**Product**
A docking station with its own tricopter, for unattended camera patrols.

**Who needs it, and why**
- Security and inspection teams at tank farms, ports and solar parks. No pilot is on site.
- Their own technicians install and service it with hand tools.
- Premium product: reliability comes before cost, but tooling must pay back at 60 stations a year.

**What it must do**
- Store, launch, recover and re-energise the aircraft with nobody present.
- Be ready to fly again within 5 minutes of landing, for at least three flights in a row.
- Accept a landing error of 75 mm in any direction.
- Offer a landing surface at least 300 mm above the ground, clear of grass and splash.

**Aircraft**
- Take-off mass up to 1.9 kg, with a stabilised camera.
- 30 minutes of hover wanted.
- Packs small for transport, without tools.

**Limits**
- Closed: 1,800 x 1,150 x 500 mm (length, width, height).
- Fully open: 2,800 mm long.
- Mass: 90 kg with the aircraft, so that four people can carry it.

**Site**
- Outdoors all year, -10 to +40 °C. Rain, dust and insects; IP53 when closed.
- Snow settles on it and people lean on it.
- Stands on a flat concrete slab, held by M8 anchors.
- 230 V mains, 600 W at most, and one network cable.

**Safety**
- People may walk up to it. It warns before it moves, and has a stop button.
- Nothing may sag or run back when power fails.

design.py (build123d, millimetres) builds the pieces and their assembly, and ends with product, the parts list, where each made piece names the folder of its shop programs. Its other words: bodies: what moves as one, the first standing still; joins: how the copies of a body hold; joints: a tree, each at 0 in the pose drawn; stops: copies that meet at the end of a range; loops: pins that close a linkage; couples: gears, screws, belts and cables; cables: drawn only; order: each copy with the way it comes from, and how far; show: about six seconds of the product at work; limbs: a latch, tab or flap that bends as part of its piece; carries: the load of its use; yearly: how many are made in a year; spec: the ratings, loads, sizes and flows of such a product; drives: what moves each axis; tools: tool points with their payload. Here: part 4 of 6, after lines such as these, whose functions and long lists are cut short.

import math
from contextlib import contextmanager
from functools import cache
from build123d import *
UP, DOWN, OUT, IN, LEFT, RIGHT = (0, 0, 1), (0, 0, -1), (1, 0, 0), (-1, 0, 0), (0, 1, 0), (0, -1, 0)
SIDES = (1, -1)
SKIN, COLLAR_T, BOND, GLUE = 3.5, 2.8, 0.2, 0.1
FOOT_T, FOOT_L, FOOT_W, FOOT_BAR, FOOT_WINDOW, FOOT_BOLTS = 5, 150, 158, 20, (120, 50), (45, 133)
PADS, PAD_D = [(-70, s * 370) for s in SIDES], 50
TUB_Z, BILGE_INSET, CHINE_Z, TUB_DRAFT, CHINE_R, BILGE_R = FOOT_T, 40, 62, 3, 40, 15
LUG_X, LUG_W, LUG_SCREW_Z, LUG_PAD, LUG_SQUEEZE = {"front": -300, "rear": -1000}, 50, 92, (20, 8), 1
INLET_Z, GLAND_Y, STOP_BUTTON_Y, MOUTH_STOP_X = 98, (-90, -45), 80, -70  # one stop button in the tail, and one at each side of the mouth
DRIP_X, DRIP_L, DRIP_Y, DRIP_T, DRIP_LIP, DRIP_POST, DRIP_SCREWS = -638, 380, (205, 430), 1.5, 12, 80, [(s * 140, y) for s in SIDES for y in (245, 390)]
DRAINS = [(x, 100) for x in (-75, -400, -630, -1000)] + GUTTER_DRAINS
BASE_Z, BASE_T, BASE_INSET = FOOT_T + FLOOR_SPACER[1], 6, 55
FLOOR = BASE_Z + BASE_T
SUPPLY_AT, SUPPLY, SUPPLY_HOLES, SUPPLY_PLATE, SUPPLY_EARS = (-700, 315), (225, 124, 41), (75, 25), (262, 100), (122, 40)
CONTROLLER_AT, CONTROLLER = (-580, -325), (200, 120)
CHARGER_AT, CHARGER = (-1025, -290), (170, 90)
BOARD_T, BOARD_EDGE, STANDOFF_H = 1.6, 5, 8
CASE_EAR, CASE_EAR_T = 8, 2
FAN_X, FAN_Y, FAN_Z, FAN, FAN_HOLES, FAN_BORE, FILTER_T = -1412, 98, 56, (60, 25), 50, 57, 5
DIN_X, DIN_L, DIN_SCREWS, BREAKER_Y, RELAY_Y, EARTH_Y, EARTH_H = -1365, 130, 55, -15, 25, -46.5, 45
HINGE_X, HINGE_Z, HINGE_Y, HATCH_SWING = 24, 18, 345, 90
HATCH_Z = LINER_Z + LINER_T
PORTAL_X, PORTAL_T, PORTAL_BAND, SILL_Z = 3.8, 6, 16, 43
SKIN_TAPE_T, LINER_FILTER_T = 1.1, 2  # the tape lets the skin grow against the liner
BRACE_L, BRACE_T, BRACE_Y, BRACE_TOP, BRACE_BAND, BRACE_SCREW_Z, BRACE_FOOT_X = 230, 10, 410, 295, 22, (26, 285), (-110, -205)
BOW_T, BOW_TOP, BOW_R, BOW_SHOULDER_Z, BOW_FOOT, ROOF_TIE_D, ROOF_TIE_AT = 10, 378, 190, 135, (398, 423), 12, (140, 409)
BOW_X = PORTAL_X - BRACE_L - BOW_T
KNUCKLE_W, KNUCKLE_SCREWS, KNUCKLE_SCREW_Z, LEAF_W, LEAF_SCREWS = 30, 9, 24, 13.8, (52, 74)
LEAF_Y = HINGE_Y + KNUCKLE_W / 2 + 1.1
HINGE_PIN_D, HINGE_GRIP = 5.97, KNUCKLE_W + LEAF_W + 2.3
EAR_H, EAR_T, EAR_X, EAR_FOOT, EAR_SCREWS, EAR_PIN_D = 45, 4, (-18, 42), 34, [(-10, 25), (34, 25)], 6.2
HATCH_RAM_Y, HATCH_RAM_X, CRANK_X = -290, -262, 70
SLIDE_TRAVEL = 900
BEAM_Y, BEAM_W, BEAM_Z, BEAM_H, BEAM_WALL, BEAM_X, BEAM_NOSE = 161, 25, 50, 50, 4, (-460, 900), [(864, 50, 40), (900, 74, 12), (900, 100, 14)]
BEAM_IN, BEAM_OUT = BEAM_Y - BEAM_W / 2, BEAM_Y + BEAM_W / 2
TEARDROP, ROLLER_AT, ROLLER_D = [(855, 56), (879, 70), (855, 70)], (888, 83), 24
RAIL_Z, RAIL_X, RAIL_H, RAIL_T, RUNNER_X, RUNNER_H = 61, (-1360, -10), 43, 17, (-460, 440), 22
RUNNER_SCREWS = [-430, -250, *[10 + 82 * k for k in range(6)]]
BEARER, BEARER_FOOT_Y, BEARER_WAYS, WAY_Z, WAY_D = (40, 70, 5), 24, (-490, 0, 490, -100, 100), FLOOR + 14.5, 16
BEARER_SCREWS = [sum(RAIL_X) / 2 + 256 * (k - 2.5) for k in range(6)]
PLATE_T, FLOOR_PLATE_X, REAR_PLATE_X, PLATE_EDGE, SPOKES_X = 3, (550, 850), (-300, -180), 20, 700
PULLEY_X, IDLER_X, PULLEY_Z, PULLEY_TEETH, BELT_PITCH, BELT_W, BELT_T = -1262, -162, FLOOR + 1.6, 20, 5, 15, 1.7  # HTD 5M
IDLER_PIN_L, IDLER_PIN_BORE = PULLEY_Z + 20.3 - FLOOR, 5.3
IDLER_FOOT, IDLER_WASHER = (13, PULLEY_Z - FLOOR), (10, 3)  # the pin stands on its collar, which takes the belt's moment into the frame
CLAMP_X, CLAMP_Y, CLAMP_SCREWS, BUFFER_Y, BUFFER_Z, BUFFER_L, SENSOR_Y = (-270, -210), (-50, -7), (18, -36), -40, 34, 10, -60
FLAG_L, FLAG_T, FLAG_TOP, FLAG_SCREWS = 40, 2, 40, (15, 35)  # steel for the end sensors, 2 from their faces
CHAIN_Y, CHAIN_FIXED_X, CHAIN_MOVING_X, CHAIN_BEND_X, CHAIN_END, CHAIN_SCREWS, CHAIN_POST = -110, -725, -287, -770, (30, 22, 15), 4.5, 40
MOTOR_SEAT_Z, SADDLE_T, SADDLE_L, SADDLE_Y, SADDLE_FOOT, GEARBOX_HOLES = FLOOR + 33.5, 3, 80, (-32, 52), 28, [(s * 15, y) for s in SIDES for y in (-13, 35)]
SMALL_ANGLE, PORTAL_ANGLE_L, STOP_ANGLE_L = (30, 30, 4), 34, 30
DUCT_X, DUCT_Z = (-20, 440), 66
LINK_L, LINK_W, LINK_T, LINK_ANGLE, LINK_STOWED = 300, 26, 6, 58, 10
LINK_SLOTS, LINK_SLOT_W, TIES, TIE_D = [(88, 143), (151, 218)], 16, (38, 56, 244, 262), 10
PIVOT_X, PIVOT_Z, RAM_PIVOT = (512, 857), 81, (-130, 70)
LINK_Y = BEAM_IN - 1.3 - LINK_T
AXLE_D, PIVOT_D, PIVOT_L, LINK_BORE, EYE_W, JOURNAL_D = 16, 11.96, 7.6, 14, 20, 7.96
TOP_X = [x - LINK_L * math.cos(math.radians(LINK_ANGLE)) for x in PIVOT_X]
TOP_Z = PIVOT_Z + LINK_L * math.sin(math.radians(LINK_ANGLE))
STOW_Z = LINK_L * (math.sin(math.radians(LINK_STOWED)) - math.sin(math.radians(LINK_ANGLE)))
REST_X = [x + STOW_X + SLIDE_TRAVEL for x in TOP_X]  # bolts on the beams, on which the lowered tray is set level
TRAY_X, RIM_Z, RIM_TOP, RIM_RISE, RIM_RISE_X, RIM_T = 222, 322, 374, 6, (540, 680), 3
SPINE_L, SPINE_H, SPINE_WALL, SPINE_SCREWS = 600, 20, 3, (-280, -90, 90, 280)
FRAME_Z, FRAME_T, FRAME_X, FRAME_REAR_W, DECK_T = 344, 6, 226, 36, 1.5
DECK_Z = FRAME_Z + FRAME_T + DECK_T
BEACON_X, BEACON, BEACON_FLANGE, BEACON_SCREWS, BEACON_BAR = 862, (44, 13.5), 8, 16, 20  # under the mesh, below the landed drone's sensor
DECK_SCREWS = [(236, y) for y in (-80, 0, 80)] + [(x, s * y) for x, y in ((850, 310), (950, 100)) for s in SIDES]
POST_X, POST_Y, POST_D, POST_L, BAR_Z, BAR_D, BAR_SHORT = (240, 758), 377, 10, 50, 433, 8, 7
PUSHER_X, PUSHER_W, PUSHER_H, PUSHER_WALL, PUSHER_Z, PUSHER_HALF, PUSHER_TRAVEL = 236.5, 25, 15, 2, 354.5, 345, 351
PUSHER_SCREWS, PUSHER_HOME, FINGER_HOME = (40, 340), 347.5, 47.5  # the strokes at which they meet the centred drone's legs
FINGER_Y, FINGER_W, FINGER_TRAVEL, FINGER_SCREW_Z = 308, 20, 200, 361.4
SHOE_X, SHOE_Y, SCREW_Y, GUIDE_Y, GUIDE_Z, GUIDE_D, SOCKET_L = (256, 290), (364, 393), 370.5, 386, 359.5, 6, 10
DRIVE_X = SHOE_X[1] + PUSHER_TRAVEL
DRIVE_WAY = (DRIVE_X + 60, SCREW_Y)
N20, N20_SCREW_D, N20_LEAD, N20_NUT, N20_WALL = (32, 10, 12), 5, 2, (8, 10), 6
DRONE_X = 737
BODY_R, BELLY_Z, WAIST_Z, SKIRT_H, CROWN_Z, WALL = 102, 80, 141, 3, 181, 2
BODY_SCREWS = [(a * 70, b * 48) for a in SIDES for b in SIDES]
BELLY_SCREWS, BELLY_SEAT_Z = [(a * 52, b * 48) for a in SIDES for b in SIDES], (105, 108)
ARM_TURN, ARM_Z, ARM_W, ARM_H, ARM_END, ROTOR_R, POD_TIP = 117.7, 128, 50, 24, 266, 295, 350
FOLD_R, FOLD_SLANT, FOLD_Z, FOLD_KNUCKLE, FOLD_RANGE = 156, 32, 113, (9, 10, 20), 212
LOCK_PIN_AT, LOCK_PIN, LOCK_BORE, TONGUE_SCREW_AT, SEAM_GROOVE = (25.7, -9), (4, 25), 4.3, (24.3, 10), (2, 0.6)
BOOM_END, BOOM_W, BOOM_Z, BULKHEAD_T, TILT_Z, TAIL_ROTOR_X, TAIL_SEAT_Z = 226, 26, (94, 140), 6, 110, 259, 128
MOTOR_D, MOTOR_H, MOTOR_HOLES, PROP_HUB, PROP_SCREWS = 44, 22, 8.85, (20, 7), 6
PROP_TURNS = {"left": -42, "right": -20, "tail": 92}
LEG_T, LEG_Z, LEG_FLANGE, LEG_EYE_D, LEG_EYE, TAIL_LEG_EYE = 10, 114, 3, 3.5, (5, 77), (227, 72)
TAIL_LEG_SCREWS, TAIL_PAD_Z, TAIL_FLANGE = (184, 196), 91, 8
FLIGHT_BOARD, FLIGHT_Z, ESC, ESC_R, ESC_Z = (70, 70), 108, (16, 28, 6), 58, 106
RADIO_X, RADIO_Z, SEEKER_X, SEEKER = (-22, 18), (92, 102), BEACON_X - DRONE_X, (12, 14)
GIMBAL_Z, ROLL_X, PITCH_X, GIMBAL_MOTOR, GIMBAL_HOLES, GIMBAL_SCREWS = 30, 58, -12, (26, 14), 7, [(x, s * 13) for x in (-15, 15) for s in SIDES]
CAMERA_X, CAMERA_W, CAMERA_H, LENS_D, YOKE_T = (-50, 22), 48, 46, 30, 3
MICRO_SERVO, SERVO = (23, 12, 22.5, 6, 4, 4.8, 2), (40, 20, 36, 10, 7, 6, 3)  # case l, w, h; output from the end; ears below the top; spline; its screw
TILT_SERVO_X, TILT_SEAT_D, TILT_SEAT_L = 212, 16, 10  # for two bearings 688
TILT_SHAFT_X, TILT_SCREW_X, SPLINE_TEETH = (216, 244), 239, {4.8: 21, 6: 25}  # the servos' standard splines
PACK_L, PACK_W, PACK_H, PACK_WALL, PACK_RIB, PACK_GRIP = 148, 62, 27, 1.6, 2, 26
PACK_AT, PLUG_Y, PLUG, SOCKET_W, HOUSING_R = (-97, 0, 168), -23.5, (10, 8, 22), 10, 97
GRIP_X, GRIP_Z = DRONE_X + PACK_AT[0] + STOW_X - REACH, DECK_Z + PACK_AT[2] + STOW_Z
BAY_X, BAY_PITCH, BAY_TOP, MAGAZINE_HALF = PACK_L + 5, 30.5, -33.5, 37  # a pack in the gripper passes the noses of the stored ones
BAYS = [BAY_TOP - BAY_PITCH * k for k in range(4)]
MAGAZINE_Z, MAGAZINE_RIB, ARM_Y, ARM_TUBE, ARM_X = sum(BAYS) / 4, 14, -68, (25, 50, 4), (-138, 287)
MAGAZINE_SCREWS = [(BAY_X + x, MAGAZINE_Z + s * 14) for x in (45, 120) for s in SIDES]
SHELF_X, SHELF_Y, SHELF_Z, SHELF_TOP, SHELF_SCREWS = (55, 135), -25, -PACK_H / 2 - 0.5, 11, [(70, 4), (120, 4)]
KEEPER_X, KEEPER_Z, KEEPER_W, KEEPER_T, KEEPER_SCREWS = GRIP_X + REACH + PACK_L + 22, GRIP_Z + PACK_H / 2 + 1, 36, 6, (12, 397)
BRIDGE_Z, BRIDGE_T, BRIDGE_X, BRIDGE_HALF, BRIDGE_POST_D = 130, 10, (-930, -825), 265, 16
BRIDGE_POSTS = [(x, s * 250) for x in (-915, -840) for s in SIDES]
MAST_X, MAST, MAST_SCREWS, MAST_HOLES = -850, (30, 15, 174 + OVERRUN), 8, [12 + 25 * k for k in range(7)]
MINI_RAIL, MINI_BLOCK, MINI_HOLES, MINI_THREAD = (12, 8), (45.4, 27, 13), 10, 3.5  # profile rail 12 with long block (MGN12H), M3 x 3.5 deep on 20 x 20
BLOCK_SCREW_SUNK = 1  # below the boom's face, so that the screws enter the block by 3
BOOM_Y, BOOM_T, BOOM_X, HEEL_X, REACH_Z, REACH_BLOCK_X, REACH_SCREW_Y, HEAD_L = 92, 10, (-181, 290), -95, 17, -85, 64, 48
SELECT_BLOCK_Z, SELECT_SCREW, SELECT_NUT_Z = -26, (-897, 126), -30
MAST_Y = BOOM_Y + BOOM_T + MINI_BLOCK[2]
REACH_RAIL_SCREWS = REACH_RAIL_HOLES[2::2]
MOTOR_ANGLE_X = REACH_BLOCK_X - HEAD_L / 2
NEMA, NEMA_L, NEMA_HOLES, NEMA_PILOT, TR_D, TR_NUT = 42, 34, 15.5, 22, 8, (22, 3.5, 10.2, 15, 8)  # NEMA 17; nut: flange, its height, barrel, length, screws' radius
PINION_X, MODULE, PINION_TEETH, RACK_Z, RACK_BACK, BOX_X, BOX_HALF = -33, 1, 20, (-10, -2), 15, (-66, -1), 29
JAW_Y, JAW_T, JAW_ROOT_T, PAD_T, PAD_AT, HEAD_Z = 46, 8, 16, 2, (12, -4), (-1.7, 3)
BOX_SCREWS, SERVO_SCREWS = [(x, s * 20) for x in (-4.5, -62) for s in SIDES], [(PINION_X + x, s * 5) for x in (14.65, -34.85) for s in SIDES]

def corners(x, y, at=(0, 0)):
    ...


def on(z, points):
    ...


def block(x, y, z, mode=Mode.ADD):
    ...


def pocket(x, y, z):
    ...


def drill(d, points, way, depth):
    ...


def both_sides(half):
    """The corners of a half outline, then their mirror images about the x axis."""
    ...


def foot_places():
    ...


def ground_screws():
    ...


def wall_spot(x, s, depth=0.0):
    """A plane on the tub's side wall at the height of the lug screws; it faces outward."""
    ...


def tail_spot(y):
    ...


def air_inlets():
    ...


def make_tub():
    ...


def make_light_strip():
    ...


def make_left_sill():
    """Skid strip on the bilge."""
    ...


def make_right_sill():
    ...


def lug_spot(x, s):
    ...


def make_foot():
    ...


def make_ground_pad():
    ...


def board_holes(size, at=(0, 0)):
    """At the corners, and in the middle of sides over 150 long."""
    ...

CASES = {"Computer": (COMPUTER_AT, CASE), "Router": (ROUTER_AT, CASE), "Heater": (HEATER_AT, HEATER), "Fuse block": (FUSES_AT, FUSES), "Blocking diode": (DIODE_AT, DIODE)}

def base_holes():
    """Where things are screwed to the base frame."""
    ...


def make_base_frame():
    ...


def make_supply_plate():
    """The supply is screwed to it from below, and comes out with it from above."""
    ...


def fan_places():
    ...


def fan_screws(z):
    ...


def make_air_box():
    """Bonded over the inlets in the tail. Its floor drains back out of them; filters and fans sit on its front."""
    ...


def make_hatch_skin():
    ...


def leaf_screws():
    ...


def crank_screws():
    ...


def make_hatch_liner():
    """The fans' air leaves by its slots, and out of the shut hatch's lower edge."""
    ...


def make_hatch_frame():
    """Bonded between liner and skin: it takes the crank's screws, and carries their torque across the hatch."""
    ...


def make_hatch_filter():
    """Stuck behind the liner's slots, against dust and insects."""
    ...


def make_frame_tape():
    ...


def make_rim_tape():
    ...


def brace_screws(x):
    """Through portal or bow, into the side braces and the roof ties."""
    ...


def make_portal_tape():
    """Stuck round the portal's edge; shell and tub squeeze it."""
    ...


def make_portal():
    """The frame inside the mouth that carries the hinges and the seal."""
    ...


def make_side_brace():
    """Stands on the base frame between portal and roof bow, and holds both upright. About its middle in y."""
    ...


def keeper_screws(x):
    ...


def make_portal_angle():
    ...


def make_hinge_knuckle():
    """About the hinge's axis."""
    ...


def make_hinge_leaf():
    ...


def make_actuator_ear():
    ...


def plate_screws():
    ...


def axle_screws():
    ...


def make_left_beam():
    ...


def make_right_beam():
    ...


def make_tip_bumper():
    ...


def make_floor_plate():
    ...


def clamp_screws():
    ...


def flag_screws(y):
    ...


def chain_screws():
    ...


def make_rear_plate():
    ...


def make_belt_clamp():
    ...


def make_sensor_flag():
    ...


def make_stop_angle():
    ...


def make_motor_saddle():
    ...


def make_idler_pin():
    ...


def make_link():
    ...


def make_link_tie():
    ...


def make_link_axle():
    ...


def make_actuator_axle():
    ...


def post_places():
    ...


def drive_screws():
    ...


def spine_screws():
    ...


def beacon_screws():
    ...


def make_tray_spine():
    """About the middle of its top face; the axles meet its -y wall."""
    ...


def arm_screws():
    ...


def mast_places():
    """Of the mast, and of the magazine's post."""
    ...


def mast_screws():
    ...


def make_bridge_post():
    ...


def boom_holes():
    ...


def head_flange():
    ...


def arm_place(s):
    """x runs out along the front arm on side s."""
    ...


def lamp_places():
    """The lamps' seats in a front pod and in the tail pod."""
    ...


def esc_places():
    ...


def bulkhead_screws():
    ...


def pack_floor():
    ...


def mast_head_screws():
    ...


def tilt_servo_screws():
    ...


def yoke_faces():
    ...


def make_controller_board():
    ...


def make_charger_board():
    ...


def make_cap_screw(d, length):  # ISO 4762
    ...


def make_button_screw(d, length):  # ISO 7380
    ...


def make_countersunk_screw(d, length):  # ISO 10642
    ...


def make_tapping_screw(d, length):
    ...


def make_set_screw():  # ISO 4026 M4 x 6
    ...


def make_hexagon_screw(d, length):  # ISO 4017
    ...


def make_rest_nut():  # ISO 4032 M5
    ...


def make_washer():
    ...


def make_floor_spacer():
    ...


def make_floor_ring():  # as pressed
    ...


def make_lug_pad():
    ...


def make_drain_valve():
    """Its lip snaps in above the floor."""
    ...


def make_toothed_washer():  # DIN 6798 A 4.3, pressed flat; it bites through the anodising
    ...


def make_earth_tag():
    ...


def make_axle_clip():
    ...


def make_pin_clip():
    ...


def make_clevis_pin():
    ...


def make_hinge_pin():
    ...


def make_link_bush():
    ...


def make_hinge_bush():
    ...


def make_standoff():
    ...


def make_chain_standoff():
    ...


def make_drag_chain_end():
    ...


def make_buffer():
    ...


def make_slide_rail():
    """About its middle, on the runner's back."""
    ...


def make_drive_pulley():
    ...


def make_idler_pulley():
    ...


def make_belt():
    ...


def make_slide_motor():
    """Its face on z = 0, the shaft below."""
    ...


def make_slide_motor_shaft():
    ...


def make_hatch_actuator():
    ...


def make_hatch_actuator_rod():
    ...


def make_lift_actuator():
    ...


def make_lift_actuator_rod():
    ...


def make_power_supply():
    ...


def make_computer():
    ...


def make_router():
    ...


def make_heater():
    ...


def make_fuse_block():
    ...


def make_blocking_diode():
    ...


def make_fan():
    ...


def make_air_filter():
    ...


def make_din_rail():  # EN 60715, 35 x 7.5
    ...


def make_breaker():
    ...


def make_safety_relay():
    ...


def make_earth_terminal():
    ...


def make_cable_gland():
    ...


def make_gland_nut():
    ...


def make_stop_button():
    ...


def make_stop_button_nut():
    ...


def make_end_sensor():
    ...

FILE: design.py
@cache
def make_cable_duct():
    with BuildPart() as duct:
        block(DUCT_X, (BEAM_IN - 15, BEAM_IN), (DUCT_Z - 12.5, DUCT_Z + 12.5))
        pocket(DUCT_X, (BEAM_IN - 13.5, BEAM_IN - 1.5), (DUCT_Z - 11, DUCT_Z + 11))
        drill(6, [(x, BEAM_IN - 15, DUCT_Z + s * 5.5) for x in range(DUCT_X[0] + 10, DUCT_X[1], 20) for s in SIDES], LEFT, 1.5)
    return duct.part


# Where the copies go, on which body, and in which order

HERE = Location()
DRONE, CHANGER = Pos(DRONE_X, 0, DECK_Z), Pos(GRIP_X, 0, GRIP_Z)
places, bodies, joins, benches = {}, {"hull": []}, [], [[]]


def spot(point, z_dir=UP, x_dir=None):
    return Location(Plane(point, x_dir=x_dir, z_dir=z_dir))


def xyz(v):
    return [round(c, 4) for c in Vector(v)]


def copies(name, body, spots):
    first = len(places.setdefault(name, []))
    places[name] += spots
    names = [f"{name}-{first + k + 1}" for k in range(len(spots))]
    bodies.setdefault(body, []).extend(names)
    return names


def step(names, way, travel):
    benches[-1].append({"put": names, "from": xyz(way), "travel": travel})


def put(name, body, *spots, way=UP, travel=60, **joined):
    """Copies of one piece, which come from one side; glue="Tub-1" and the like join each to that copy."""
    names = copies(name, body, list(spots) or [HERE])
    step(names, way, travel)
    joins.extend([copy, other, how] for how, other in joined.items() for copy in names)
    return names[0]


def wind(name, at):
    benches[-1].append({"put": copies(name, "hull", [at]), "in_place": "wound"})


def unit(parts, at, way=UP, travel=60):
    """The parts of one bought unit: (name, body), or (name, body, place) if it doesn't lie at the unit's origin."""
    names = [copies(part[0], part[1], [part[2] if len(part) > 2 else at])[0] for part in parts]
    step(names, way, travel)
    return names


def screws(kind, d, length, body, points, way, frame=HERE, sunk=0):
    """Screws whose heads bear at points, sunk so deep, and whose shanks point along way."""
    name = f"{kind} screw {'' if kind == 'Tapping' else 'M'}{d}x{length}"
    spots = [frame * spot(p, -Vector(way)) for p in points]
    return put(name, body, *spots, way=Plane(spots[0]).z_dir, travel=length + sunk + 2)


@contextmanager
def group(name, way=UP, travel=100):
    benches.append([])
    yield
    steps = benches.pop()
    benches[-1].append({"group": name, "steps": steps})
    step(["@" + name], way, travel)


def hand(s):
    return "Left" if s > 0 else "Right"


def toward(s):
    return 0, s, 0


def fit_base():
    holes = base_holes()
    put("Base frame", "hull")
    put("Bridge post", "hull", *[Pos(*p, FLOOR) for p in BRIDGE_POSTS])
    put("Idler pin", "hull", Pos(IDLER_X, 0, FLOOR))
    put("Idler pulley", "idler", Pos(IDLER_X, 0, PULLEY_Z))
    put("Washer", "hull", Pos(IDLER_X, 0, FLOOR + IDLER_PIN_L))
    screws("Button", 5, 30, "hull", [(IDLER_X, 0, FLOOR + IDLER_PIN_L + IDLER_WASHER[1])], DOWN)
    screws("Countersunk", 5, 14, "hull", on(BASE_Z, BRIDGE_POSTS), UP)
    put("Side brace", "hull", *[Pos(0, s * BRACE_Y, 0) for s in SIDES])
    screws("Countersunk", 4, 14, "hull", on(BASE_Z, holes["braces"]), UP)
    with group("tub", DOWN, 200):
        put("Tub", "hull")
        for s in SIDES:
            put(f"{hand(s)} sill", "hull", way=DOWN, glue="Tub-1")
        put("Light strip", "hull", glue="Tub-1")
        put("Drain valve", "hull", *[Pos(*p, TUB_Z) for p in DRAINS], way=DOWN, travel=10, snap="Tub-1")
        for pad in [wall_spot(x, s, SKIN + LUG_PAD[1] - GLUE) for x in LUG_X.values() for s in SIDES]:
            put("Lug pad", "hull", Location(pad), way=-pad.z_dir, travel=10, glue="Tub-1")
        for name, nut, ys in (("Cable gland", "Gland nut", GLAND_Y), ("Stop button", "Stop button nut", [STOP_BUTTON_Y])):
            put(name, "hull", *[Location(tail_spot(y)) for y in ys], way=tail_spot(0).z_dir)
            put(nut, "hull", *[Location(tail_spot(y).offset(-SKIN - 5)) for y in ys], way=-tail_spot(0).z_dir, travel=40)
        for wall in [wall_spot(MOUTH_STOP_X, s) for s in SIDES]:
            put("Stop button", "hull", Location(wall), way=wall.z_dir)
            put("Stop button nut", "hull", Location(wall.offset(-SKIN - 5.02)), way=-wall.z_dir, travel=40)  # the wall is slightly hollow
    put("Floor spacer", "hull", *[Pos(*p, FOOT_T) for p in ground_screws()], way=DOWN, travel=10)
    put("Floor ring", "hull", *[Pos(*p, FOOT_T) for p in ground_screws()], way=DOWN, travel=10)
    put("Foot", "hull", *foot_places(), way=DOWN)
    put("Ground pad", "hull", *[Pos(p) for p in PADS], way=DOWN)
    screws("Countersunk", 5, 14, "hull", on(0, ground_screws()), UP)
    with group("air box", -air_inlets()[0].z_dir):
        box = put("Air box", "hull")
        put("Air filter", "hull", *fan_places(), way=OUT)
        put("Fan", "hull", *[at * Pos(0, 0, FILTER_T) for at in fan_places()], way=OUT)
        screws("Tapping", 3.9, 38, "hull", fan_screws(FILTER_T + FAN[1]), IN)
    joins.append([box, "Tub-1", "glue"])
    with group("supply"):
        put("Supply plate", "hull", Pos(*SUPPLY_AT, FLOOR))
        put("Power supply", "hull", Pos(*SUPPLY_AT, FLOOR + PLATE_T))
        screws("Countersunk", 4, 8, "hull", on(FLOOR, corners(*SUPPLY_HOLES, SUPPLY_AT)), UP)
    screws("Cap", 4, 8, "hull", on(FLOOR + PLATE_T, holes["supply"]), DOWN)
    put("Standoff", "hull", *[Pos(p) for p in on(FLOOR, holes["boards"])])
    put("Controller board", "hull", Pos(*CONTROLLER_AT, FLOOR + STANDOFF_H))
    put("Charger board", "hull", Pos(*CHARGER_AT, FLOOR + STANDOFF_H))
    screws("Button", 3, 6, "hull", on(FLOOR + STANDOFF_H + BOARD_T, holes["boards"]), DOWN)
    for name, (at, _) in CASES.items():
        put(name, "hull", Pos(*at, FLOOR))
    screws("Button", 4, 6, "hull", on(FLOOR + CASE_EAR_T, holes["cases"]), DOWN)
    put("Din rail", "hull", Pos(DIN_X, 0, FLOOR))
    screws("Button", 4, 6, "hull", on(FLOOR + 1, holes["din"]), DOWN)
    put("Breaker", "hull", Pos(DIN_X, BREAKER_Y, FLOOR), snap="Din rail-1")
    put("Safety relay", "hull", Pos(DIN_X, RELAY_Y, FLOOR), snap="Din rail-1")
    put("Earth terminal", "hull", Pos(DIN_X, EARTH_Y, FLOOR), snap="Din rail-1")
    put("Toothed washer", "hull", Pos(*holes["earth"][0], FLOOR))
    put("Earth tag", "hull", Pos(*holes["earth"][0], FLOOR + 0.5) * Rot(0, 0, 90))
    screws("Button", 4, 6, "hull", on(FLOOR + 1.3, holes["earth"]), DOWN)


def ram_places(rear, front):
    along = Vector(front) - Vector(rear)
    return [spot(p, along.cross(Vector(LEFT)), along) for p in (rear, front)]


HATCH_RAM_PINS = (HATCH_RAM_X, HATCH_RAM_Y, FLOOR + EAR_H), (CRANK_X, HATCH_RAM_Y, HATCH_Z + EAR_H)
LIFT_RAM_PINS = (RAM_PIVOT[0], 0, RAM_PIVOT[1]), (TOP_X[0], 0, TOP_Z)


def fit_pin(name, body, at, grip):
    pin = put(name, body, at, way=Plane(at).z_dir, travel=round(grip + 6))
    put("Pin clip", body, at * Pos(0, 0, -grip - 0.72) * Rot(0, 0, 180), way=Plane(at).x_dir, travel=10, snap=pin)


def fit_hatch():
    holes = base_holes()
    with group("portal", travel=450):
        put("Portal", "hull")
        wind("Portal tape", HERE)
        joins.append(["Portal tape-1", "Portal-1", "glue"])
        put("Hinge knuckle", "hull", *[Pos(HINGE_X, s * HINGE_Y, HINGE_Z) for s in SIDES], way=OUT)
        put("Portal angle", "hull", *[spot((PORTAL_X, s * HINGE_Y, FLOOR), UP, LEFT) for s in SIDES], way=IN)
        screws("Cap", 4, 16, "hull", [(PORTAL_X - SMALL_ANGLE[2], y, KNUCKLE_SCREW_Z) for _, y in holes["portal"]], OUT)
    screws("Cap", 4, 8, "hull", on(FLOOR + SMALL_ANGLE[2], holes["portal"]), DOWN)
    screws("Countersunk", 4, 14, "hull", [p for p in brace_screws(PORTAL_X + PORTAL_T) if abs(p[1]) == BRACE_Y], IN)
    with group("hatch", OUT):
        put("Hatch liner", "hatch")
        for s in SIDES:
            leaf = put("Hinge leaf", "hatch", Pos(HINGE_X, s * (LEAF_Y + LEAF_W / 2), HINGE_Z), way=DOWN)
            for y, out in ((LEAF_Y, -s), (LEAF_Y + LEAF_W, s)):
                put("Hinge bush", "hatch", spot((HINGE_X, s * y, HINGE_Z), toward(out)), way=toward(out), travel=10, press=leaf)
        screws("Countersunk", 4, 10, "hatch", on(HATCH_Z, leaf_screws()), DOWN)
        put("Hatch frame", "hatch", way=DOWN, glue="Hatch liner-1")
        put("Actuator ear", "hatch", Pos(CRANK_X, HATCH_RAM_Y, HATCH_Z))
        screws("Cap", 4, 14, "hatch", on(HATCH_Z + EAR_T, crank_screws()), DOWN)
        put("Hatch filter", "hatch", way=DOWN, glue="Hatch liner-1")
        tapes = put("Frame tape", "hatch", way=DOWN, glue="Hatch frame-1"), put("Rim tape", "hatch", way=DOWN, glue="Hatch liner-1")
        skin = put("Hatch skin", "hatch", Pos(0, 0, -SKIN_TAPE_T), way=DOWN)
        joins.extend([skin, tape, "glue"] for tape in tapes)
    for s in SIDES:
        fit_pin("Hinge pin", "hull", spot((HINGE_X, s * (LEAF_Y + LEAF_W + 1.1), HINGE_Z), toward(s), UP), HINGE_GRIP)
    put("Actuator ear", "hull", Pos(HATCH_RAM_X, HATCH_RAM_Y, FLOOR))
    screws("Cap", 4, 8, "hull", on(FLOOR + EAR_T, holes["ear"]), DOWN)
    rear, front = ram_places(*HATCH_RAM_PINS)
    unit([("Hatch actuator", "hatch actuator"), ("Hatch actuator rod", "hatch rod", front)], rear, travel=80)
    for body, at in (("hatch actuator", rear), ("hatch rod", front)):
        fit_pin("Clevis pin", body, at * spot((0, EYE_W / 2, 0), LEFT, UP), EYE_W + 0.2)


def fit_belt_drive():
    holes, motor = base_holes(), Pos(PULLEY_X, 0, MOTOR_SEAT_Z)
    with group("slide drive"):
        put("Motor saddle", "hull", Pos(PULLEY_X, 0, 0))
        unit([("Slide motor", "hull"), ("Slide motor shaft", "drive pulley")], motor)
        screws("Button", 4, 8, "hull", on(-SADDLE_T, GEARBOX_HOLES), UP, motor)
        put("Drive pulley", "drive pulley", Pos(PULLEY_X, 0, PULLEY_Z), way=DOWN)
        put("Set screw", "drive pulley", spot((PULLEY_X + 10, 0, PULLEY_Z + 24), OUT), way=OUT, travel=10)
    screws("Cap", 4, 8, "hull", on(FLOOR + SADDLE_T, holes["saddle"]), DOWN)
    wind("Belt", Pos((PULLEY_X + IDLER_X) / 2, 0, PULLEY_Z + 2.5))
    for x, out in ((CLAMP_X[1] + BUFFER_L, -1), (CLAMP_X[0] - SLIDE_TRAVEL - BUFFER_L, 1)):
        put("Stop angle", "hull", spot((x, BUFFER_Y, FLOOR), UP, toward(out)))
        put("Buffer", "hull", spot((x, BUFFER_Y, BUFFER_Z), (out, 0, 0)), way=(out, 0, 0), travel=10)
    screws("Cap", 4, 8, "hull", on(FLOOR + SMALL_ANGLE[2], holes["stops"]), DOWN)
    put("End sensor", "hull", *[Pos(sum(CLAMP_X) / 2 - k * SLIDE_TRAVEL, SENSOR_Y, FLOOR) for k in (0, 1)])
    screws("Cap", 3, 14, "hull", on(FLOOR + 10, holes["sensors"]), DOWN)
    with group("belt clamp", travel=40):
        put("Belt clamp", "carriage")
        put("Sensor flag", "carriage", way=RIGHT)
        screws("Tapping", 2.9, 9.5, "carriage", flag_screws(CLAMP_Y[0] - FLAG_T), LEFT)
    screws("Tapping", 2.9, 19, "carriage", [(x, CLAMP_Y[1], BEAM_Z - PLATE_T - 8) for x in (CLAMP_X[0] + 6, CLAMP_X[1] - 6)], RIGHT)
    put("Drag chain end", "hull", Pos(CHAIN_FIXED_X, CHAIN_Y, FLOOR))
    screws("Button", 3, 6, "hull", on(FLOOR + 2, holes["chain"]), DOWN)


def link_place(x, s):
    angle = math.radians(LINK_ANGLE)
    return spot((x, s * LINK_Y, PIVOT_Z), toward(s), (-math.cos(angle), 0, math.sin(angle)))


def fit_clip(body, pin, s, way):
    """Along the axle that was put in last, into the groove beside the actuator's eye."""
    put("Axle clip", body, spot(Vector(pin) + (0, s * (EYE_W / 2 + 0.15), 0), toward(s), (-s, 0, 0)), way=way, travel=BEAM_IN + EYE_W, snap=f"Actuator axle-{len(places['Actuator axle'])}")


def fit_links(body, x, top_axle):
    """A pair of links with its ties, closed over its two axles."""
    for s in SIDES:
        at = link_place(x, s)
        with group(f"{body} {hand(s).lower()}", toward(s)):
            link = put("Link", body, at)
            put("Link bush", body, *[at * Pos(v, 0, LINK_T) for v in (0, LINK_L)], way=toward(s), travel=10, press=link)
        if s > 0:
            put("Link tie", body, *[at * Pos(v, 0, -LINK_Y) for v in TIES], way=RIGHT)
            put("Link axle", "carriage", at * Pos(0, 0, -LINK_Y), way=RIGHT)
            put(top_axle, "tray", at * Pos(LINK_L, 0, -LINK_Y), way=RIGHT)
            if top_axle == "Actuator axle":
                rear, front = ram_places(*LIFT_RAM_PINS)
                fit_clip("tray", LIFT_RAM_PINS[1], 1, RIGHT)
                unit([("Lift actuator", "lift actuator"), ("Lift actuator rod", "lift rod", front)], rear, RIGHT, 200)
                fit_clip("tray", LIFT_RAM_PINS[1], -1, RIGHT)
    for s in SIDES:
        screws("Countersunk", 4, 14, body, [(v, 0, LINK_T) for v in TIES], DOWN, link_place(x, s))


def fit_carriage():
    under = BEAM_Z - PLATE_T
    with group("carriage", travel=200):
        fit_links("rear links", PIVOT_X[0], "Actuator axle")
        put("Actuator axle", "carriage", spot(LIFT_RAM_PINS[0], LEFT), way=LEFT, travel=200)
        for s in SIDES:
            fit_clip("carriage", LIFT_RAM_PINS[0], s, toward(s))
        with group("front links"):
            fit_links("front links", PIVOT_X[1], "Link axle")
        for s in SIDES:
            put(f"{hand(s)} beam", "carriage", way=toward(s))
            screws("Button", 5, 12, "carriage", [(x, s * (BEAM_IN + BEAM_WALL), z) for x, z in axle_screws()], toward(-s))
            put("Rest nut", "carriage", *[Pos(x, s * BEAM_Y, BEAM_Z + BEAM_H) for x in REST_X])
            screws("Hexagon", 5, 25, "carriage", [(x, s * BEAM_Y, FRAME_Z - SPINE_H + STOW_Z - 3.5) for x in REST_X], DOWN)
            put("Tip bumper", "carriage", spot((ROLLER_AT[0], s * (BEAM_IN + BEAM_WALL), ROLLER_AT[1]), toward(s)), way=OUT)
            screws("Button", 4, 25, "carriage", [(ROLLER_AT[0], s * BEAM_IN, ROLLER_AT[1])], toward(s))
            put("Tray spine", "tray", spot((sum(TOP_X) / 2, s * BEAM_Y, FRAME_Z), UP, (s, 0, 0)), way=toward(s))
            screws("Button", 5, 12, "tray", [(x, s * (BEAM_IN + SPINE_WALL), TOP_Z) for x in TOP_X], toward(-s))
        put("Cable duct", "carriage", way=DOWN, glue="Left beam-1")
        put("Floor plate", "carriage", way=DOWN)
        put("Rear plate", "carriage", way=DOWN)
        put("Chain standoff", "carriage", *[Pos(*p, BEAM_Z) for p in chain_screws()])
        put("Drag chain end", "carriage", Pos(CHAIN_MOVING_X, CHAIN_Y, BEAM_Z + CHAIN_POST))
        screws("Button", 3, 6, "carriage", on(BEAM_Z + CHAIN_POST + 2, chain_screws()), DOWN)
        screws("Countersunk", 4, 8, "carriage", on(under, plate_screws()[:4]), UP)
        screws("Button", 4, 8, "carriage", on(under, plate_screws()[4:]), UP)
        for s in SIDES:
            unit([("Slide rail", "hull"), ("Slide runner", "carriage")], spot((sum(RAIL_X) / 2, s * BEAM_OUT, RAIL_Z), (0, 0, s), OUT), toward(s))
            screws("Button", 4, 8, "carriage", [(x, s * (BEAM_OUT + 3), RAIL_Z) for x in RUNNER_SCREWS], toward(-s))
            at = spot((sum(RAIL_X) / 2, s * (BEAM_OUT + RAIL_T), FLOOR), UP, (s, 0, 0))
            bearer = put("Rail bearer", "hull", at, way=toward(s))
            put("Bearer grommet", "hull", *[at * spot((x, 0, WAY_Z - FLOOR), LEFT) for x in BEARER_WAYS], way=toward(s), snap=bearer)
            screws("Cap", 5, 10, "hull", [(x, s * (BEAM_OUT + RAIL_T + BEARER[2]), RAIL_Z) for x in BEARER_SCREWS], toward(-s))
    screws("Cap", 5, 10, "hull", on(FLOOR + BEARER[2], base_holes()["bearers"]), DOWN)
    screws("Tapping", 2.9, 13, "carriage", on(BEAM_Z, clamp_screws()), DOWN)
    pans = base_holes()["pans"]
    put("Pan standoff", "hull", *[Pos(*p, FLOOR) for p in pans])
    put("Drip pan", "hull", *[spot((DRIP_X, 0, FLOOR + DRIP_POST), UP, (s, 0, 0)) for s in SIDES])
    screws("Button", 4, 8, "hull", on(FLOOR + DRIP_POST + DRIP_T, pans), DOWN)


def fit_tray():
    with group("tray frame"):
        put("Tray frame", "tray")
        put("Beacon", "tray", Pos(BEACON_X, 0, FRAME_Z), way=DOWN)
        screws("Countersunk", 3, 10, "tray", on(FRAME_Z + FRAME_T, beacon_screws()), DOWN)
    screws("Countersunk", 3, 10, "tray", on(FRAME_Z + FRAME_T, spine_screws()), DOWN)
    put("Deck", "tray", Pos(0, 0, FRAME_Z + FRAME_T))
    screws("Button", 3, 6, "tray", on(DECK_Z, DECK_SCREWS), DOWN)
    put("Tray grommet", "tray", *[Pos(*p, FRAME_Z) for p in both_sides([DRIVE_WAY])], snap="Tray frame-1")
    top = PUSHER_Z + PUSHER_H
    with group("pusher"):
        put("Finger motor block", "pusher")
        for s in SIDES:
            side_name, face = hand(s).lower(), FINGER_Y - FINGER_TRAVEL - N20_WALL
            at, nut_at = [spot((PUSHER_X, s * y, FINGER_SCREW_Z), toward(s), UP) for y in (face, FINGER_Y)]
            motor, _, nut = unit([("Finger motor", "pusher"), ("Finger screw", f"{side_name} finger screw"), ("Finger nut", f"{side_name} finger", nut_at)], at)
            joins.append([motor, "Finger motor block-1", "glue"])
            put(f"{hand(s)} finger", f"{side_name} finger", way=toward(s), glue=nut)
        put("Pusher bar", "pusher", Pos(PUSHER_X, 0, top), way=LEFT, travel=720)
        for s in SIDES:
            put(f"{hand(s)} shoe", "pusher", way=toward(s))
        screws("Tapping", 2.2, 9.5, "pusher", [(PUSHER_X, s * y, top) for y in PUSHER_SCREWS for s in SIDES], DOWN)
    for s in SIDES:
        put(f"{hand(s)} rim cap", "tray")
        put("Guide rod", "tray", Pos(SHOE_X[0] - SOCKET_L, s * GUIDE_Y, GUIDE_Z), way=OUT)
        holder = put(f"{hand(s)} drive block", "tray", way=OUT, travel=20)
        at, nut_at = [spot((x, s * SCREW_Y, GUIDE_Z), IN, UP) for x in (DRIVE_X + N20_WALL, SHOE_X[1])]
        motor, _, nut = unit([("Pusher motor", "tray"), ("Pusher screw", f"{hand(s).lower()} pusher screw"), ("Pusher nut", "pusher", nut_at)], at, OUT, 450)
        joins.extend([[motor, holder, "glue"], [nut, f"{hand(s)} shoe-1", "glue"]])
    screws("Tapping", 2.9, 16, "tray", on(FRAME_Z, drive_screws()), UP)
    put("Rim spacer", "tray", *[Pos(*p, DECK_Z) for p in post_places()[2:]])
    put("Tray rim", "tray")
    for k, (length, z) in enumerate(((40, RIM_TOP), (45, RIM_TOP + RIM_RISE))):
        put("Post", "tray", *[Pos(POST_X[k], s * POST_Y, z) for s in SIDES])
        screws("Cap", 4, length, "tray", [(POST_X[k], s * POST_Y, FRAME_Z) for s in SIDES], UP)
    for k, s in enumerate(SIDES):
        with group(f"{hand(s).lower()} bar"):
            bar = put("Guide bar", "tray", Pos(POST_X[0], s * POST_Y, BAR_Z))
            rear = put("Rear knob", "tray", Pos(POST_X[0], s * POST_Y, BAR_Z), way=IN, glue=bar)
            front = put("Front knob", "tray", Pos(POST_X[1], s * POST_Y, BAR_Z), way=OUT, glue=bar)
        joins.extend([[rear, f"Post-{k + 1}", "glue"], [front, f"Post-{k + 3}", "glue"]])


def fit_pack(body, at, holder):
    with group(f"pack {len(places.get('Pack case', [])) + 1}", IN, PACK_L + 10):
        case = put("Pack case", body, at)
        put("Pack socket", body, at, way=OUT, glue=case)
        put("Cell block", body, at, glue=case)
        put("Pack lid", body, at, glue=case)
    if holder:
        joins.append([case, holder, "snap"])


def fit_gripper():
    with group("gripper", RIGHT):
        put("Gripper head", "gripper", CHANGER)
        servo = CHANGER * spot((PINION_X, 0, HEAD_Z[1]), DOWN, OUT)
        unit([("Gripper servo", "gripper"), ("Gripper servo output", "pinion")], servo)
        screws("Tapping", 2.9, 9.5, "gripper", on(HEAD_Z[1] + SERVO[4] + 2.5, SERVO_SCREWS), DOWN, CHANGER)
        put("Pinion", "pinion", CHANGER * Pos(PINION_X, 0, RACK_Z[0] + 0.2), way=DOWN)
        screws("Button", 3, 8, "pinion", [(PINION_X, 0, RACK_Z[0] + 2.2)], UP, CHANGER)
        with group("jaws", DOWN):
            put("Rack box", "gripper", CHANGER)
            for s in SIDES:
                body = f"{hand(s).lower()} jaw"
                holder = put(f"{hand(s)} jaw", body, CHANGER)
                put("Jaw pad", body, CHANGER * spot((PAD_AT[0], s * (JAW_Y + PAD_T), PAD_AT[1]), toward(-s), OUT), way=toward(-s), travel=10, glue=holder)
        screws("Tapping", 2.9, 13, "gripper", on(HEAD_Z[1], BOX_SCREWS), DOWN, CHANGER)
    screws("Button", 3, 8, "gripper", [(x, head_flange()[0], z) for x, z in corners(MINI_HOLES, MINI_HOLES, (REACH_BLOCK_X, REACH_Z))], LEFT, CHANGER)

def fit_changer():
    deck, holes, back = BRIDGE_Z + BRIDGE_T, boom_holes(), BOOM_Y + BOOM_T
    at_boom = lambda key, y: [(x, y, z) for x, z in holes[key]]
    with group("changer", travel=200):
        put("Bridge", "hull")
        for name, at in zip(("Mast", "Magazine post"), mast_places()):
            put(name, "hull", Pos(*at, deck))
        screws("Cap", 5, 20, "hull", on(BRIDGE_Z, mast_screws()), UP)
        with group("magazine", LEFT, 40):
            put("Magazine", "hull", CHANGER)
            put("Pack plug", "hull", *[CHANGER * Pos(BAY_X, 0, z) for z in BAYS], way=IN, travel=PACK_L, glue="Magazine-1")
            put("Magazine arm", "hull", CHANGER, way=RIGHT)
            screws("Tapping", 2.9, 13, "hull", [(x, ARM_Y - ARM_TUBE[2], z) for x, z in MAGAZINE_SCREWS], LEFT, CHANGER)
        screws("Cap", 5, 16, "hull", [(x, ARM_Y - ARM_TUBE[0] + ARM_TUBE[2], z) for x, z in arm_screws()], RIGHT, CHANGER, ARM_TUBE[0])
        rail, carriage = [spot((MAST_X, MAST_Y, z), RIGHT, UP) for z in (deck, GRIP_Z + SELECT_BLOCK_Z)]
        put("Select rail", "hull", rail, way=RIGHT, travel=30)
        screws("Cap", 3, 10, "hull", [(x, 0, 3.5) for x in MAST_HOLES], DOWN, rail)
        put("Select block", "boom", carriage)
        put("Mast cap", "hull", Pos(*mast_places()[0], deck + MAST[2]))
        screws("Cap", 4, 12, "hull", on(deck + MAST[2] + PLATE_T, mast_screws()[:2]), DOWN)
        with group("boom", RIGHT, 30):
            put("Boom", "boom", CHANGER)
            rail = CHANGER * spot((0, BOOM_Y, REACH_Z), RIGHT, OUT)
            unit([("Reach rail", "boom"), ("Reach block", "gripper", rail * Pos(REACH_BLOCK_X, 0, 0))], rail, RIGHT)
            screws("Cap", 3, 8, "boom", [(x, 0, 3.5) for x in REACH_RAIL_SCREWS], DOWN, rail)
            fit_gripper()
            with group("reach drive", IN, 400):
                angle = CHANGER * spot((MOTOR_ANGLE_X, BOOM_Y, REACH_Z), IN, DOWN)
                put("Motor angle", "boom", angle)
                at, nut_at = [CHANGER * spot((x, REACH_SCREW_Y, REACH_Z), OUT, LEFT) for x in (MOTOR_ANGLE_X - 4, REACH_BLOCK_X - 5)]
                unit([("Reach motor", "boom"), ("Reach screw", "reach screw"), ("Reach nut", "gripper", nut_at)], at, IN, 400)
                screws("Countersunk", 3, 8, "boom", on(4, corners(NEMA_HOLES, NEMA_HOLES)), DOWN, at)
            screws("Countersunk", 4, 14, "boom", at_boom("motor", back), RIGHT, CHANGER)
            screws("Cap", 3, 14, "gripper", [(s * TR_NUT[4], 0, 10) for s in SIDES], DOWN, nut_at, HEAD_L / 2)
            put("End block", "boom", CHANGER, way=OUT)
            screws("Tapping", 2.9, 19, "boom", at_boom("end", back), RIGHT, CHANGER)
            put("Pack shelf", "boom", CHANGER, way=DOWN)
            screws("Cap", 4, 12, "boom", [(x, back + PLATE_T, z) for x, z in SHELF_SCREWS], RIGHT, CHANGER)
        screws("Countersunk", 3, 12, "boom", at_boom("block", BOOM_Y + BLOCK_SCREW_SUNK), LEFT, CHANGER, BLOCK_SCREW_SUNK)
        at, nut_at = Pos(*SELECT_SCREW, BRIDGE_Z), Pos(*SELECT_SCREW, GRIP_Z + SELECT_NUT_Z)
        unit([("Select motor", "hull"), ("Select screw", "select screw"), ("Select nut", "boom", nut_at)], at, DOWN, 200)
        screws("Countersunk", 3, 14, "hull", on(BRIDGE_T, corners(NEMA_HOLES, NEMA_HOLES)), DOWN, at)
        put("Nut angle", "boom", Pos(SELECT_SCREW[0], back, GRIP_Z + SELECT_NUT_Z))
        screws("Cap", 4, 12, "boom", at_boom("nut", back + 4), RIGHT, CHANGER)
        screws("Cap", 3, 8, "boom", [(s * TR_NUT[4], 0, 4) for s in SIDES], DOWN, nut_at)
        for z in BAYS[1:]:
            fit_pack("hull", CHANGER * Pos(BAY_X, 0, z), "Magazine-1")
    screws("Cap", 5, 20, "hull", on(deck, BRIDGE_POSTS), DOWN)


def fit_roof():
    face = BOW_X + BOW_T + KEEPER_T
    with group("roof bow", travel=450):
        put("Roof bow", "hull")
        wind("Bow tape", HERE)
        joins.append(["Bow tape-1", "Roof bow-1", "glue"])
        put("Drone keeper", "hull", way=OUT)
        put("Keeper washer", "hull", *[spot(p, OUT) for p in keeper_screws(face)], way=OUT)
        screws("Cap", 4, 16, "hull", keeper_screws(face + 0.8), IN)
    put("Roof tie", "hull", *[spot((BOW_X + BOW_T, s * ROOF_TIE_AT[0], ROOF_TIE_AT[1]), OUT) for s in SIDES])
    screws("Cap", 4, 20, "hull", brace_screws(BOW_X), OUT)
    screws("Countersunk", 4, 14, "hull", [p for p in brace_screws(PORTAL_X + PORTAL_T) if abs(p[1]) < BRACE_Y], IN)
    for seal, seat in (("Hatch seal", "Portal-1"), ("Seam seal", "Light strip-1")):
        wind(seal, HERE)
        joins.append([f"{seal}-1", seat, "glue"])


def fit_shell():
    with group("shell", travel=460):
        put("Shell", "hull")
        put("Collar", "hull", glue="Shell-1")
        for end, x in LUG_X.items():
            for s in SIDES:
                lug = put(f"{hand(s)} {end} lug", "hull", way=toward(-s), glue="Shell-1")
                put("Insert", "hull", Location(lug_spot(x, s)), way=wall_spot(x, s).z_dir, travel=10, press=lug)
    for wall in [wall_spot(x, s) for x in LUG_X.values() for s in SIDES]:
        screws("Countersunk", 4, 20, "hull", [wall.origin], -wall.z_dir)


def rotor_places():
    return {"left": DRONE * arm_place(1) * Pos(ROTOR_R, 0, WAIST_Z), "right": DRONE * arm_place(-1) * Pos(ROTOR_R, 0, WAIST_Z), "tail": DRONE * Pos(TAIL_ROTOR_X, 0, TAIL_SEAT_Z)}


def fit_rotor(which, body, length, grip):
    at, rotor = rotor_places()[which], f"{which} rotor"
    blades = Pos(at.position) * Rot(0, 0, PROP_TURNS[which])
    unit([("Rotor stator", body), ("Rotor bell", rotor, blades)], at)
    screws("Cap", 3, length, body, on(-grip, corners(MOTOR_HOLES, MOTOR_HOLES)), UP, at)
    put("Right hand propeller" if which == "right" else "Left hand propeller", rotor, blades * Pos(0, 0, MOTOR_H))
    screws("Button", 3, 10, rotor, [(0, s * PROP_SCREWS, MOTOR_H + PROP_HUB[1]) for s in SIDES], DOWN, blades)


def fold_place(s):
    """On the fold hinge's axis, which is its z; the outer arm folds down about it."""
    slant = math.radians(FOLD_SLANT)
    return DRONE * arm_place(s) * spot((FOLD_R, 0, FOLD_Z), (s * math.cos(slant), math.sin(slant), 0), UP)


def fit_gimbal():
    x, y = yoke_faces()
    roll, pitch = DRONE * spot((ROLL_X, 0, GIMBAL_Z), IN, LEFT), DRONE * spot((PITCH_X, y, GIMBAL_Z), RIGHT, OUT)
    on_stator, on_rotor = lambda t: [(s * GIMBAL_HOLES, 0, -t) for s in SIDES], lambda t: [(0, s * GIMBAL_HOLES, GIMBAL_MOTOR[1] + t) for s in SIDES]
    put("Gimbal arm", "drone", DRONE, way=DOWN)
    screws("Tapping", 2.9, 9.5, "drone", on(BELLY_Z - 3, GIMBAL_SCREWS), UP, DRONE)
    unit([("Gimbal stator", "drone"), ("Gimbal rotor", "yoke")], roll, IN, 20)
    screws("Cap", 2, 8, "drone", on_stator(4), UP, roll)
    put("Gimbal yoke", "yoke", DRONE, way=IN, travel=20)
    screws("Cap", 2, 6, "yoke", on_rotor(YOKE_T), DOWN, roll)
    unit([("Gimbal stator", "yoke"), ("Gimbal rotor", "camera")], pitch, RIGHT)
    screws("Cap", 2, 6, "yoke", on_stator(YOKE_T), UP, pitch)
    put("Camera housing", "camera", DRONE, way=RIGHT)
    screws("Cap", 2, 5, "camera", on_rotor(WALL), DOWN, pitch)
    put("Camera block", "camera", DRONE, way=RIGHT, glue="Camera housing-1")
    put("Camera lid", "camera", DRONE, way=RIGHT, glue="Camera housing-1")
    put("Camera window", "camera", DRONE * spot((CAMERA_X[0], 0, GIMBAL_Z), IN), way=IN, glue="Camera housing-1")


def fit_drone():
    with group("drone", travel=200):
        put("Fuselage", "drone", DRONE)
        put("Speed controller", "drone", *[DRONE * at for at in esc_places()], glue="Fuselage-1")
        put("Video radio", "drone", DRONE, glue="Fuselage-1")
        put("Beacon sensor", "drone", DRONE * Pos(SEEKER_X, 0, BOOM_Z[0]), way=DOWN, glue="Fuselage-1")
        put("Flight board", "drone", DRONE * Pos(0, 0, FLIGHT_Z))
        screws("Tapping", 2.9, 9.5, "drone", on(FLIGHT_Z + BOARD_T, board_holes(FLIGHT_BOARD)), DOWN, DRONE)
        put("Lidar", "drone", DRONE, way=IN, glue="Fuselage-1")
        put("Flow sensor", "drone", DRONE, way=DOWN, glue="Fuselage-1")
        for s in SIDES:
            which, at, hinge = hand(s).lower(), DRONE * arm_place(s), fold_place(s)
            with group(f"{which} arm", Plane(hinge).y_dir, 60):
                arm = put(f"{hand(s)} arm", f"{which} arm", at)
                put("Lock tongue", f"{which} arm", hinge, way=-Plane(hinge).y_dir, travel=30)
                screws("Tapping", 2.9, 16, f"{which} arm", [(*TONGUE_SCREW_AT, 0)], IN, hinge)
            screws("Cap", 3, 45, "drone", [(0, 0, s * FOLD_KNUCKLE[2])], (0, 0, -s), hinge)
            seat = hinge * spot((0, 0, -s * FOLD_KNUCKLE[2]), (0, 0, -s), LEFT)
            put("Disc spring", "drone", seat, way=Plane(seat).z_dir, travel=8)
            put("Lock nut", "drone", seat * Pos(0, 0, 0.55), way=Plane(seat).z_dir, travel=8)
            put("Lock pin", f"{which} lock", hinge * spot((*LOCK_PIN_AT, 0), OUT), travel=30)
            pod = put("Motor pod", f"{which} arm", at, way=Plane(at).x_dir, glue=arm)
            put("Lamp", f"{which} arm", at * Pos(lamp_places()[0]), way=DOWN, glue=pod)
            put("Front lens", f"{which} arm", at, way=DOWN, glue=pod)
            put("Front leg", f"{which} arm", at * Pos(ROTOR_R, 0, 0), way=DOWN)
            fit_rotor(which, f"{which} arm", 35, WAIST_Z - LEG_Z + LEG_FLANGE)
        with group("tail", OUT):
            put("Bulkhead", "drone", DRONE)
            servo = DRONE * spot((TILT_SERVO_X, 0, TILT_Z), OUT, DOWN)
            unit([("Tilt servo", "drone"), ("Tilt servo output", "tail pod")], servo, IN)
            screws("Tapping", 2.2, 9.5, "drone", [(TILT_SERVO_X - MICRO_SERVO[4] - 2.5, 0, z) for z in tilt_servo_screws()], OUT, DRONE)
            for x in (10, 5):
                outer, inner = unit([("Bearing outer", "drone"), ("Bearing inner", "tail pod")], DRONE * spot((BOOM_END + BULKHEAD_T - x, 0, TILT_Z), OUT), OUT, 20)
                joins.extend([[outer, "Bulkhead-1", "glue"], [inner, "Tilt shaft-1", "glue"]])
            put("Tilt shaft", "tail pod", DRONE * spot((TILT_SHAFT_X[0], 0, TILT_Z), OUT, DOWN), way=OUT, travel=30)
            screws("Cap", 2, 12, "tail pod", [(TILT_SHAFT_X[0] + 10, 0, TILT_Z)], IN, DRONE)
            pod = put("Tail pod", "tail pod", DRONE, way=OUT)
            screws("Cap", 3, 12, "tail pod", [(TILT_SCREW_X, 7, TILT_Z)], RIGHT, DRONE)
            fit_rotor("tail", "tail pod", 8, 4)
            put("Lamp", "tail pod", DRONE * Pos(lamp_places()[1]), way=DOWN, glue=pod)
            put("Tail lens", "tail pod", DRONE, way=DOWN, glue=pod)
        for p in bulkhead_screws():
            screws("Tapping", 2.2, 6.5, "drone", [p], (0, -p[1], 0), DRONE)
        put("Tail leg", "drone", DRONE, way=DOWN)
        screws("Tapping", 2.9, 16, "drone", [(x, 0, TAIL_PAD_Z - TAIL_FLANGE) for x in TAIL_LEG_SCREWS], UP, DRONE)
        fit_gimbal()
        with group("canopy"):
            put("Receiver housing", "drone", DRONE)
            put("Satellite receiver", "drone", DRONE * Pos(PACK_AT[0] + PACK_L + 24, 0, PACK_AT[2] + PACK_H / 2 - WALL), way=DOWN, glue="Receiver housing-1")
            put("Pack plug", "drone", DRONE * Pos(PACK_AT), way=IN, glue="Receiver housing-1")
            put("Canopy", "drone", DRONE, way=DOWN)
            screws("Tapping", 2.2, 9.5, "drone", on(pack_floor() - WALL, mast_head_screws()), UP, DRONE)
        screws("Tapping", 2.9, 13, "drone", on(WAIST_Z + 5, BODY_SCREWS), DOWN, DRONE)
        screws("Tapping", 2.9, 9.5, "drone", on(BELLY_SEAT_Z[0], BELLY_SCREWS), UP, DRONE)
        fit_pack("pack", DRONE * Pos(PACK_AT), None)


for fit in (fit_base, fit_hatch, fit_belt_drive, fit_carriage, fit_changer, fit_tray, fit_roof, fit_shell, fit_drone):
    fit()


if __name__ == "__main__":
    assembly = Compound(children=[
        *[at * make_base_frame() for at in places["Base frame"]],  # Base frame
        *[at * make_bridge_post() for at in places["Bridge post"]],  # Bridge post
        *[at * make_washer() for at in places["Washer"]],  # Washer
        *[at * make_idler_pulley() for at in places["Idler pulley"]],  # Idler pulley
        *[at * make_idler_pin() for at in places["Idler pin"]],  # Idler pin
        *[at * make_button_screw(5, 30) for at in places["Button screw M5x30"]],  # Button screw M5x30
        *[at * make_side_brace() for at in places["Side brace"]],  # Side brace
        *[at * make_countersunk_screw(4, 14) for at in places["Countersunk screw M4x14"]],  # Countersunk screw M4x14
        *[at * make_tub() for at in places["Tub"]],  # Tub
        *[at * make_left_sill() for at in places["Left sill"]],  # Left sill
        *[at * make_right_sill() for at in places["Right sill"]],  # Right sill
        *[at * make_light_strip() for at in places["Light strip"]],  # Light strip
        *[at * make_drain_valve() for at in places["Drain valve"]],  # Drain valve
        *[at * make_floor_ring() for at in places["Floor ring"]],  # Floor ring
        *[at * make_lug_pad() for at in places["Lug pad"]],  # Lug pad
        *[at * make_cable_gland() for at in places["Cable gland"]],  # Cable gland
        *[at * make_gland_nut() for at in places["Gland nut"]],  # Gland nut
        *[at * make_stop_button() for at in places["Stop button"]],  # Stop button
        *[at * make_stop_button_nut() for at in places["Stop button nut"]],  # Stop button nut
        *[at * make_floor_spacer() for at in places["Floor spacer"]],  # Floor spacer
        *[at * make_foot() for at in places["Foot"]],  # Foot
        *[at * make_ground_pad() for at in places["Ground pad"]],  # Ground pad
        *[at * make_countersunk_screw(5, 14) for at in places["Countersunk screw M5x14"]],  # Countersunk screw M5x14
        *[at * make_air_box() for at in places["Air box"]],  # Air box
        *[at * make_air_filter() for at in places["Air filter"]],  # Air filter
        *[at * make_fan() for at in places["Fan"]],  # Fan
        *[at * make_tapping_screw(3.9, 38) for at in places["Tapping screw 3.9x38"]],  # Tapping screw 3.9x38
        *[at * make_supply_plate() for at in places["Supply plate"]],  # Supply plate
        *[at * make_power_supply() for at in places["Power supply"]],  # Power supply
        *[at * make_countersunk_screw(4, 8) for at in places["Countersunk screw M4x8"]],  # Countersunk screw M4x8
        *[at * make_cap_screw(4, 8) for at in places["Cap screw M4x8"]],  # Cap screw M4x8
        *[at * make_standoff() for at in places["Standoff"]],  # Standoff
        *[at * make_controller_board() for at in places["Controller board"]],  # Controller board
        *[at * make_charger_board() for at in places["Charger board"]],  # Charger board
        *[at * make_button_screw(3, 6) for at in places["Button screw M3x6"]],  # Button screw M3x6
        *[at * make_computer() for at in places["Computer"]],  # Computer
        *[at * make_router() for at in places["Router"]],  # Router
        *[at * make_heater() for at in places["Heater"]],  # Heater
        *[at * make_fuse_block() for at in places["Fuse block"]],  # Fuse block
        *[at * make_blocking_diode() for at in places["Blocking diode"]],  # Blocking diode
        *[at * make_button_screw(4, 6) for at in places["Button screw M4x6"]],  # Button screw M4x6
        *[at * make_din_rail() for at in places["Din rail"]],  # Din rail
        *[at * make_breaker() for at in places["Breaker"]],  # Breaker
        *[at * make_safety_relay() for at in places["Safety relay"]],  # Safety relay
        *[at * make_earth_terminal() for at in places["Earth terminal"]],  # Earth terminal
        *[at * make_toothed_washer() for at in places["Toothed washer"]],  # Toothed washer
        *[at * make_earth_tag() for at in places["Earth tag"]],  # Earth tag
        *[at * make_portal() for at in places["Portal"]],  # Portal
        *[at * make_portal_tape() for at in places["Portal tape"]],  # Portal tape
        *[at * make_hinge_knuckle() for at in places["Hinge knuckle"]],  # Hinge knuckle
        *[at * make_portal_angle() for at in places["Portal angle"]],  # Portal angle
        *[at * make_cap_screw(4, 16) for at in places["Cap screw M4x16"]],  # Cap screw M4x16
        *[at * make_hatch_liner() for at in places["Hatch liner"]],  # Hatch liner
        *[at * make_hinge_leaf() for at in places["Hinge leaf"]],  # Hinge leaf
        *[at * make_hinge_bush() for at in places["Hinge bush"]],  # Hinge bush
        *[at * make_countersunk_screw(4, 10) for at in places["Countersunk screw M4x10"]],  # Countersunk screw M4x10
        *[at * make_hatch_frame() for at in places["Hatch frame"]],  # Hatch frame
        *[at * make_actuator_ear() for at in places["Actuator ear"]],  # Actuator ear
        *[at * make_cap_screw(4, 14) for at in places["Cap screw M4x14"]],  # Cap screw M4x14
        *[at * make_hatch_filter() for at in places["Hatch filter"]],  # Hatch filter
        *[at * make_frame_tape() for at in places["Frame tape"]],  # Frame tape
        *[at * make_rim_tape() for at in places["Rim tape"]],  # Rim tape
        *[at * make_hatch_skin() for at in places["Hatch skin"]],  # Hatch skin
        *[at * make_hinge_pin() for at in places["Hinge pin"]],  # Hinge pin
        *[at * make_pin_clip() for at in places["Pin clip"]],  # Pin clip
        *[at * make_hatch_actuator() for at in places["Hatch actuator"]],  # Hatch actuator
        *[at * make_hatch_actuator_rod() for at in places["Hatch actuator rod"]],  # Hatch actuator rod
        *[at * make_clevis_pin() for at in places["Clevis pin"]],  # Clevis pin
        *[at * make_motor_saddle() for at in places["Motor saddle"]],  # Motor saddle
        *[at * make_slide_motor() for at in places["Slide motor"]],  # Slide motor
        *[at * make_slide_motor_shaft() for at in places["Slide motor shaft"]],  # Slide motor shaft
        *[at * make_button_screw(4, 8) for at in places["Button screw M4x8"]],  # Button screw M4x8
        *[at * make_drive_pulley() for at in places["Drive pulley"]],  # Drive pulley
        *[at * make_set_screw() for at in places["Set screw"]],  # Set screw
        *[at * make_belt() for at in places["Belt"]],  # Belt
        *[at * make_belt_clamp() for at in places["Belt clamp"]],  # Belt clamp
        *[at * make_sensor_flag() for at in places["Sensor flag"]],  # Sensor flag
        *[at * make_tapping_screw(2.9, 9.5) for at in places["Tapping screw 2.9x9.5"]],  # Tapping screw 2.9x9.5
        *[at * make_tapping_screw(2.9, 19) for at in places["Tapping screw 2.9x19"]],  # Tapping screw 2.9x19
        *[at * make_stop_angle() for at in places["Stop angle"]],  # Stop angle
        *[at * make_buffer() for at in places["Buffer"]],  # Buffer
        *[at * make_end_sensor() for at in places["End sensor"]],  # End sensor
        *[at * make_cap_screw(3, 14) for at in places["Cap screw M3x14"]],  # Cap screw M3x14
        *[at * make_drag_chain_end() for at in places["Drag chain end"]],  # Drag chain end
        *[at * make_link() for at in places["Link"]],  # Link
        *[at * make_link_bush() for at in places["Link bush"]],  # Link bush
        *[at * make_link_tie() for at in places["Link tie"]],  # Link tie
        *[at * make_link_axle() for at in places["Link axle"]],  # Link axle
        *[at * make_actuator_axle() for at in places["Actuator axle"]],  # Actuator axle
        *[at * make_axle_clip() for at in places["Axle clip"]],  # Axle clip
        *[at * make_lift_actuator() for at in places["Lift actuator"]],  # Lift actuator
        *[at * make_lift_actuator_rod() for at in places["Lift actuator rod"]],  # Lift actuator rod
        *[at * make_left_beam() for at in places["Left beam"]],  # Left beam
        *[at * make_button_screw(5, 12) for at in places["Button screw M5x12"]],  # Button screw M5x12
        *[at * make_rest_nut() for at in places["Rest nut"]],  # Rest nut
        *[at * make_hexagon_screw(5, 25) for at in places["Hexagon screw M5x25"]],  # Hexagon screw M5x25
        *[at * make_tip_bumper() for at in places["Tip bumper"]],  # Tip bumper
        *[at * make_button_screw(4, 25) for at in places["Button screw M4x25"]],  # Button screw M4x25
        *[at * make_tray_spine() for at in places["Tray spine"]],  # Tray spine
        *[at * make_right_beam() for at in places["Right beam"]],  # Right beam
        *[at * make_cable_duct() for at in places["Cable duct"]],  # Cable duct
        *[at * make_floor_plate() for at in places["Floor plate"]],  # Floor plate
        *[at * make_rear_plate() for at in places["Rear plate"]],  # Rear plate
        *[at * make_chain_standoff() for at in places["Chain standoff"]],  # Chain standoff
        *[at * make_slide_rail() for at in places["Slide rail"]],  # Slide rail
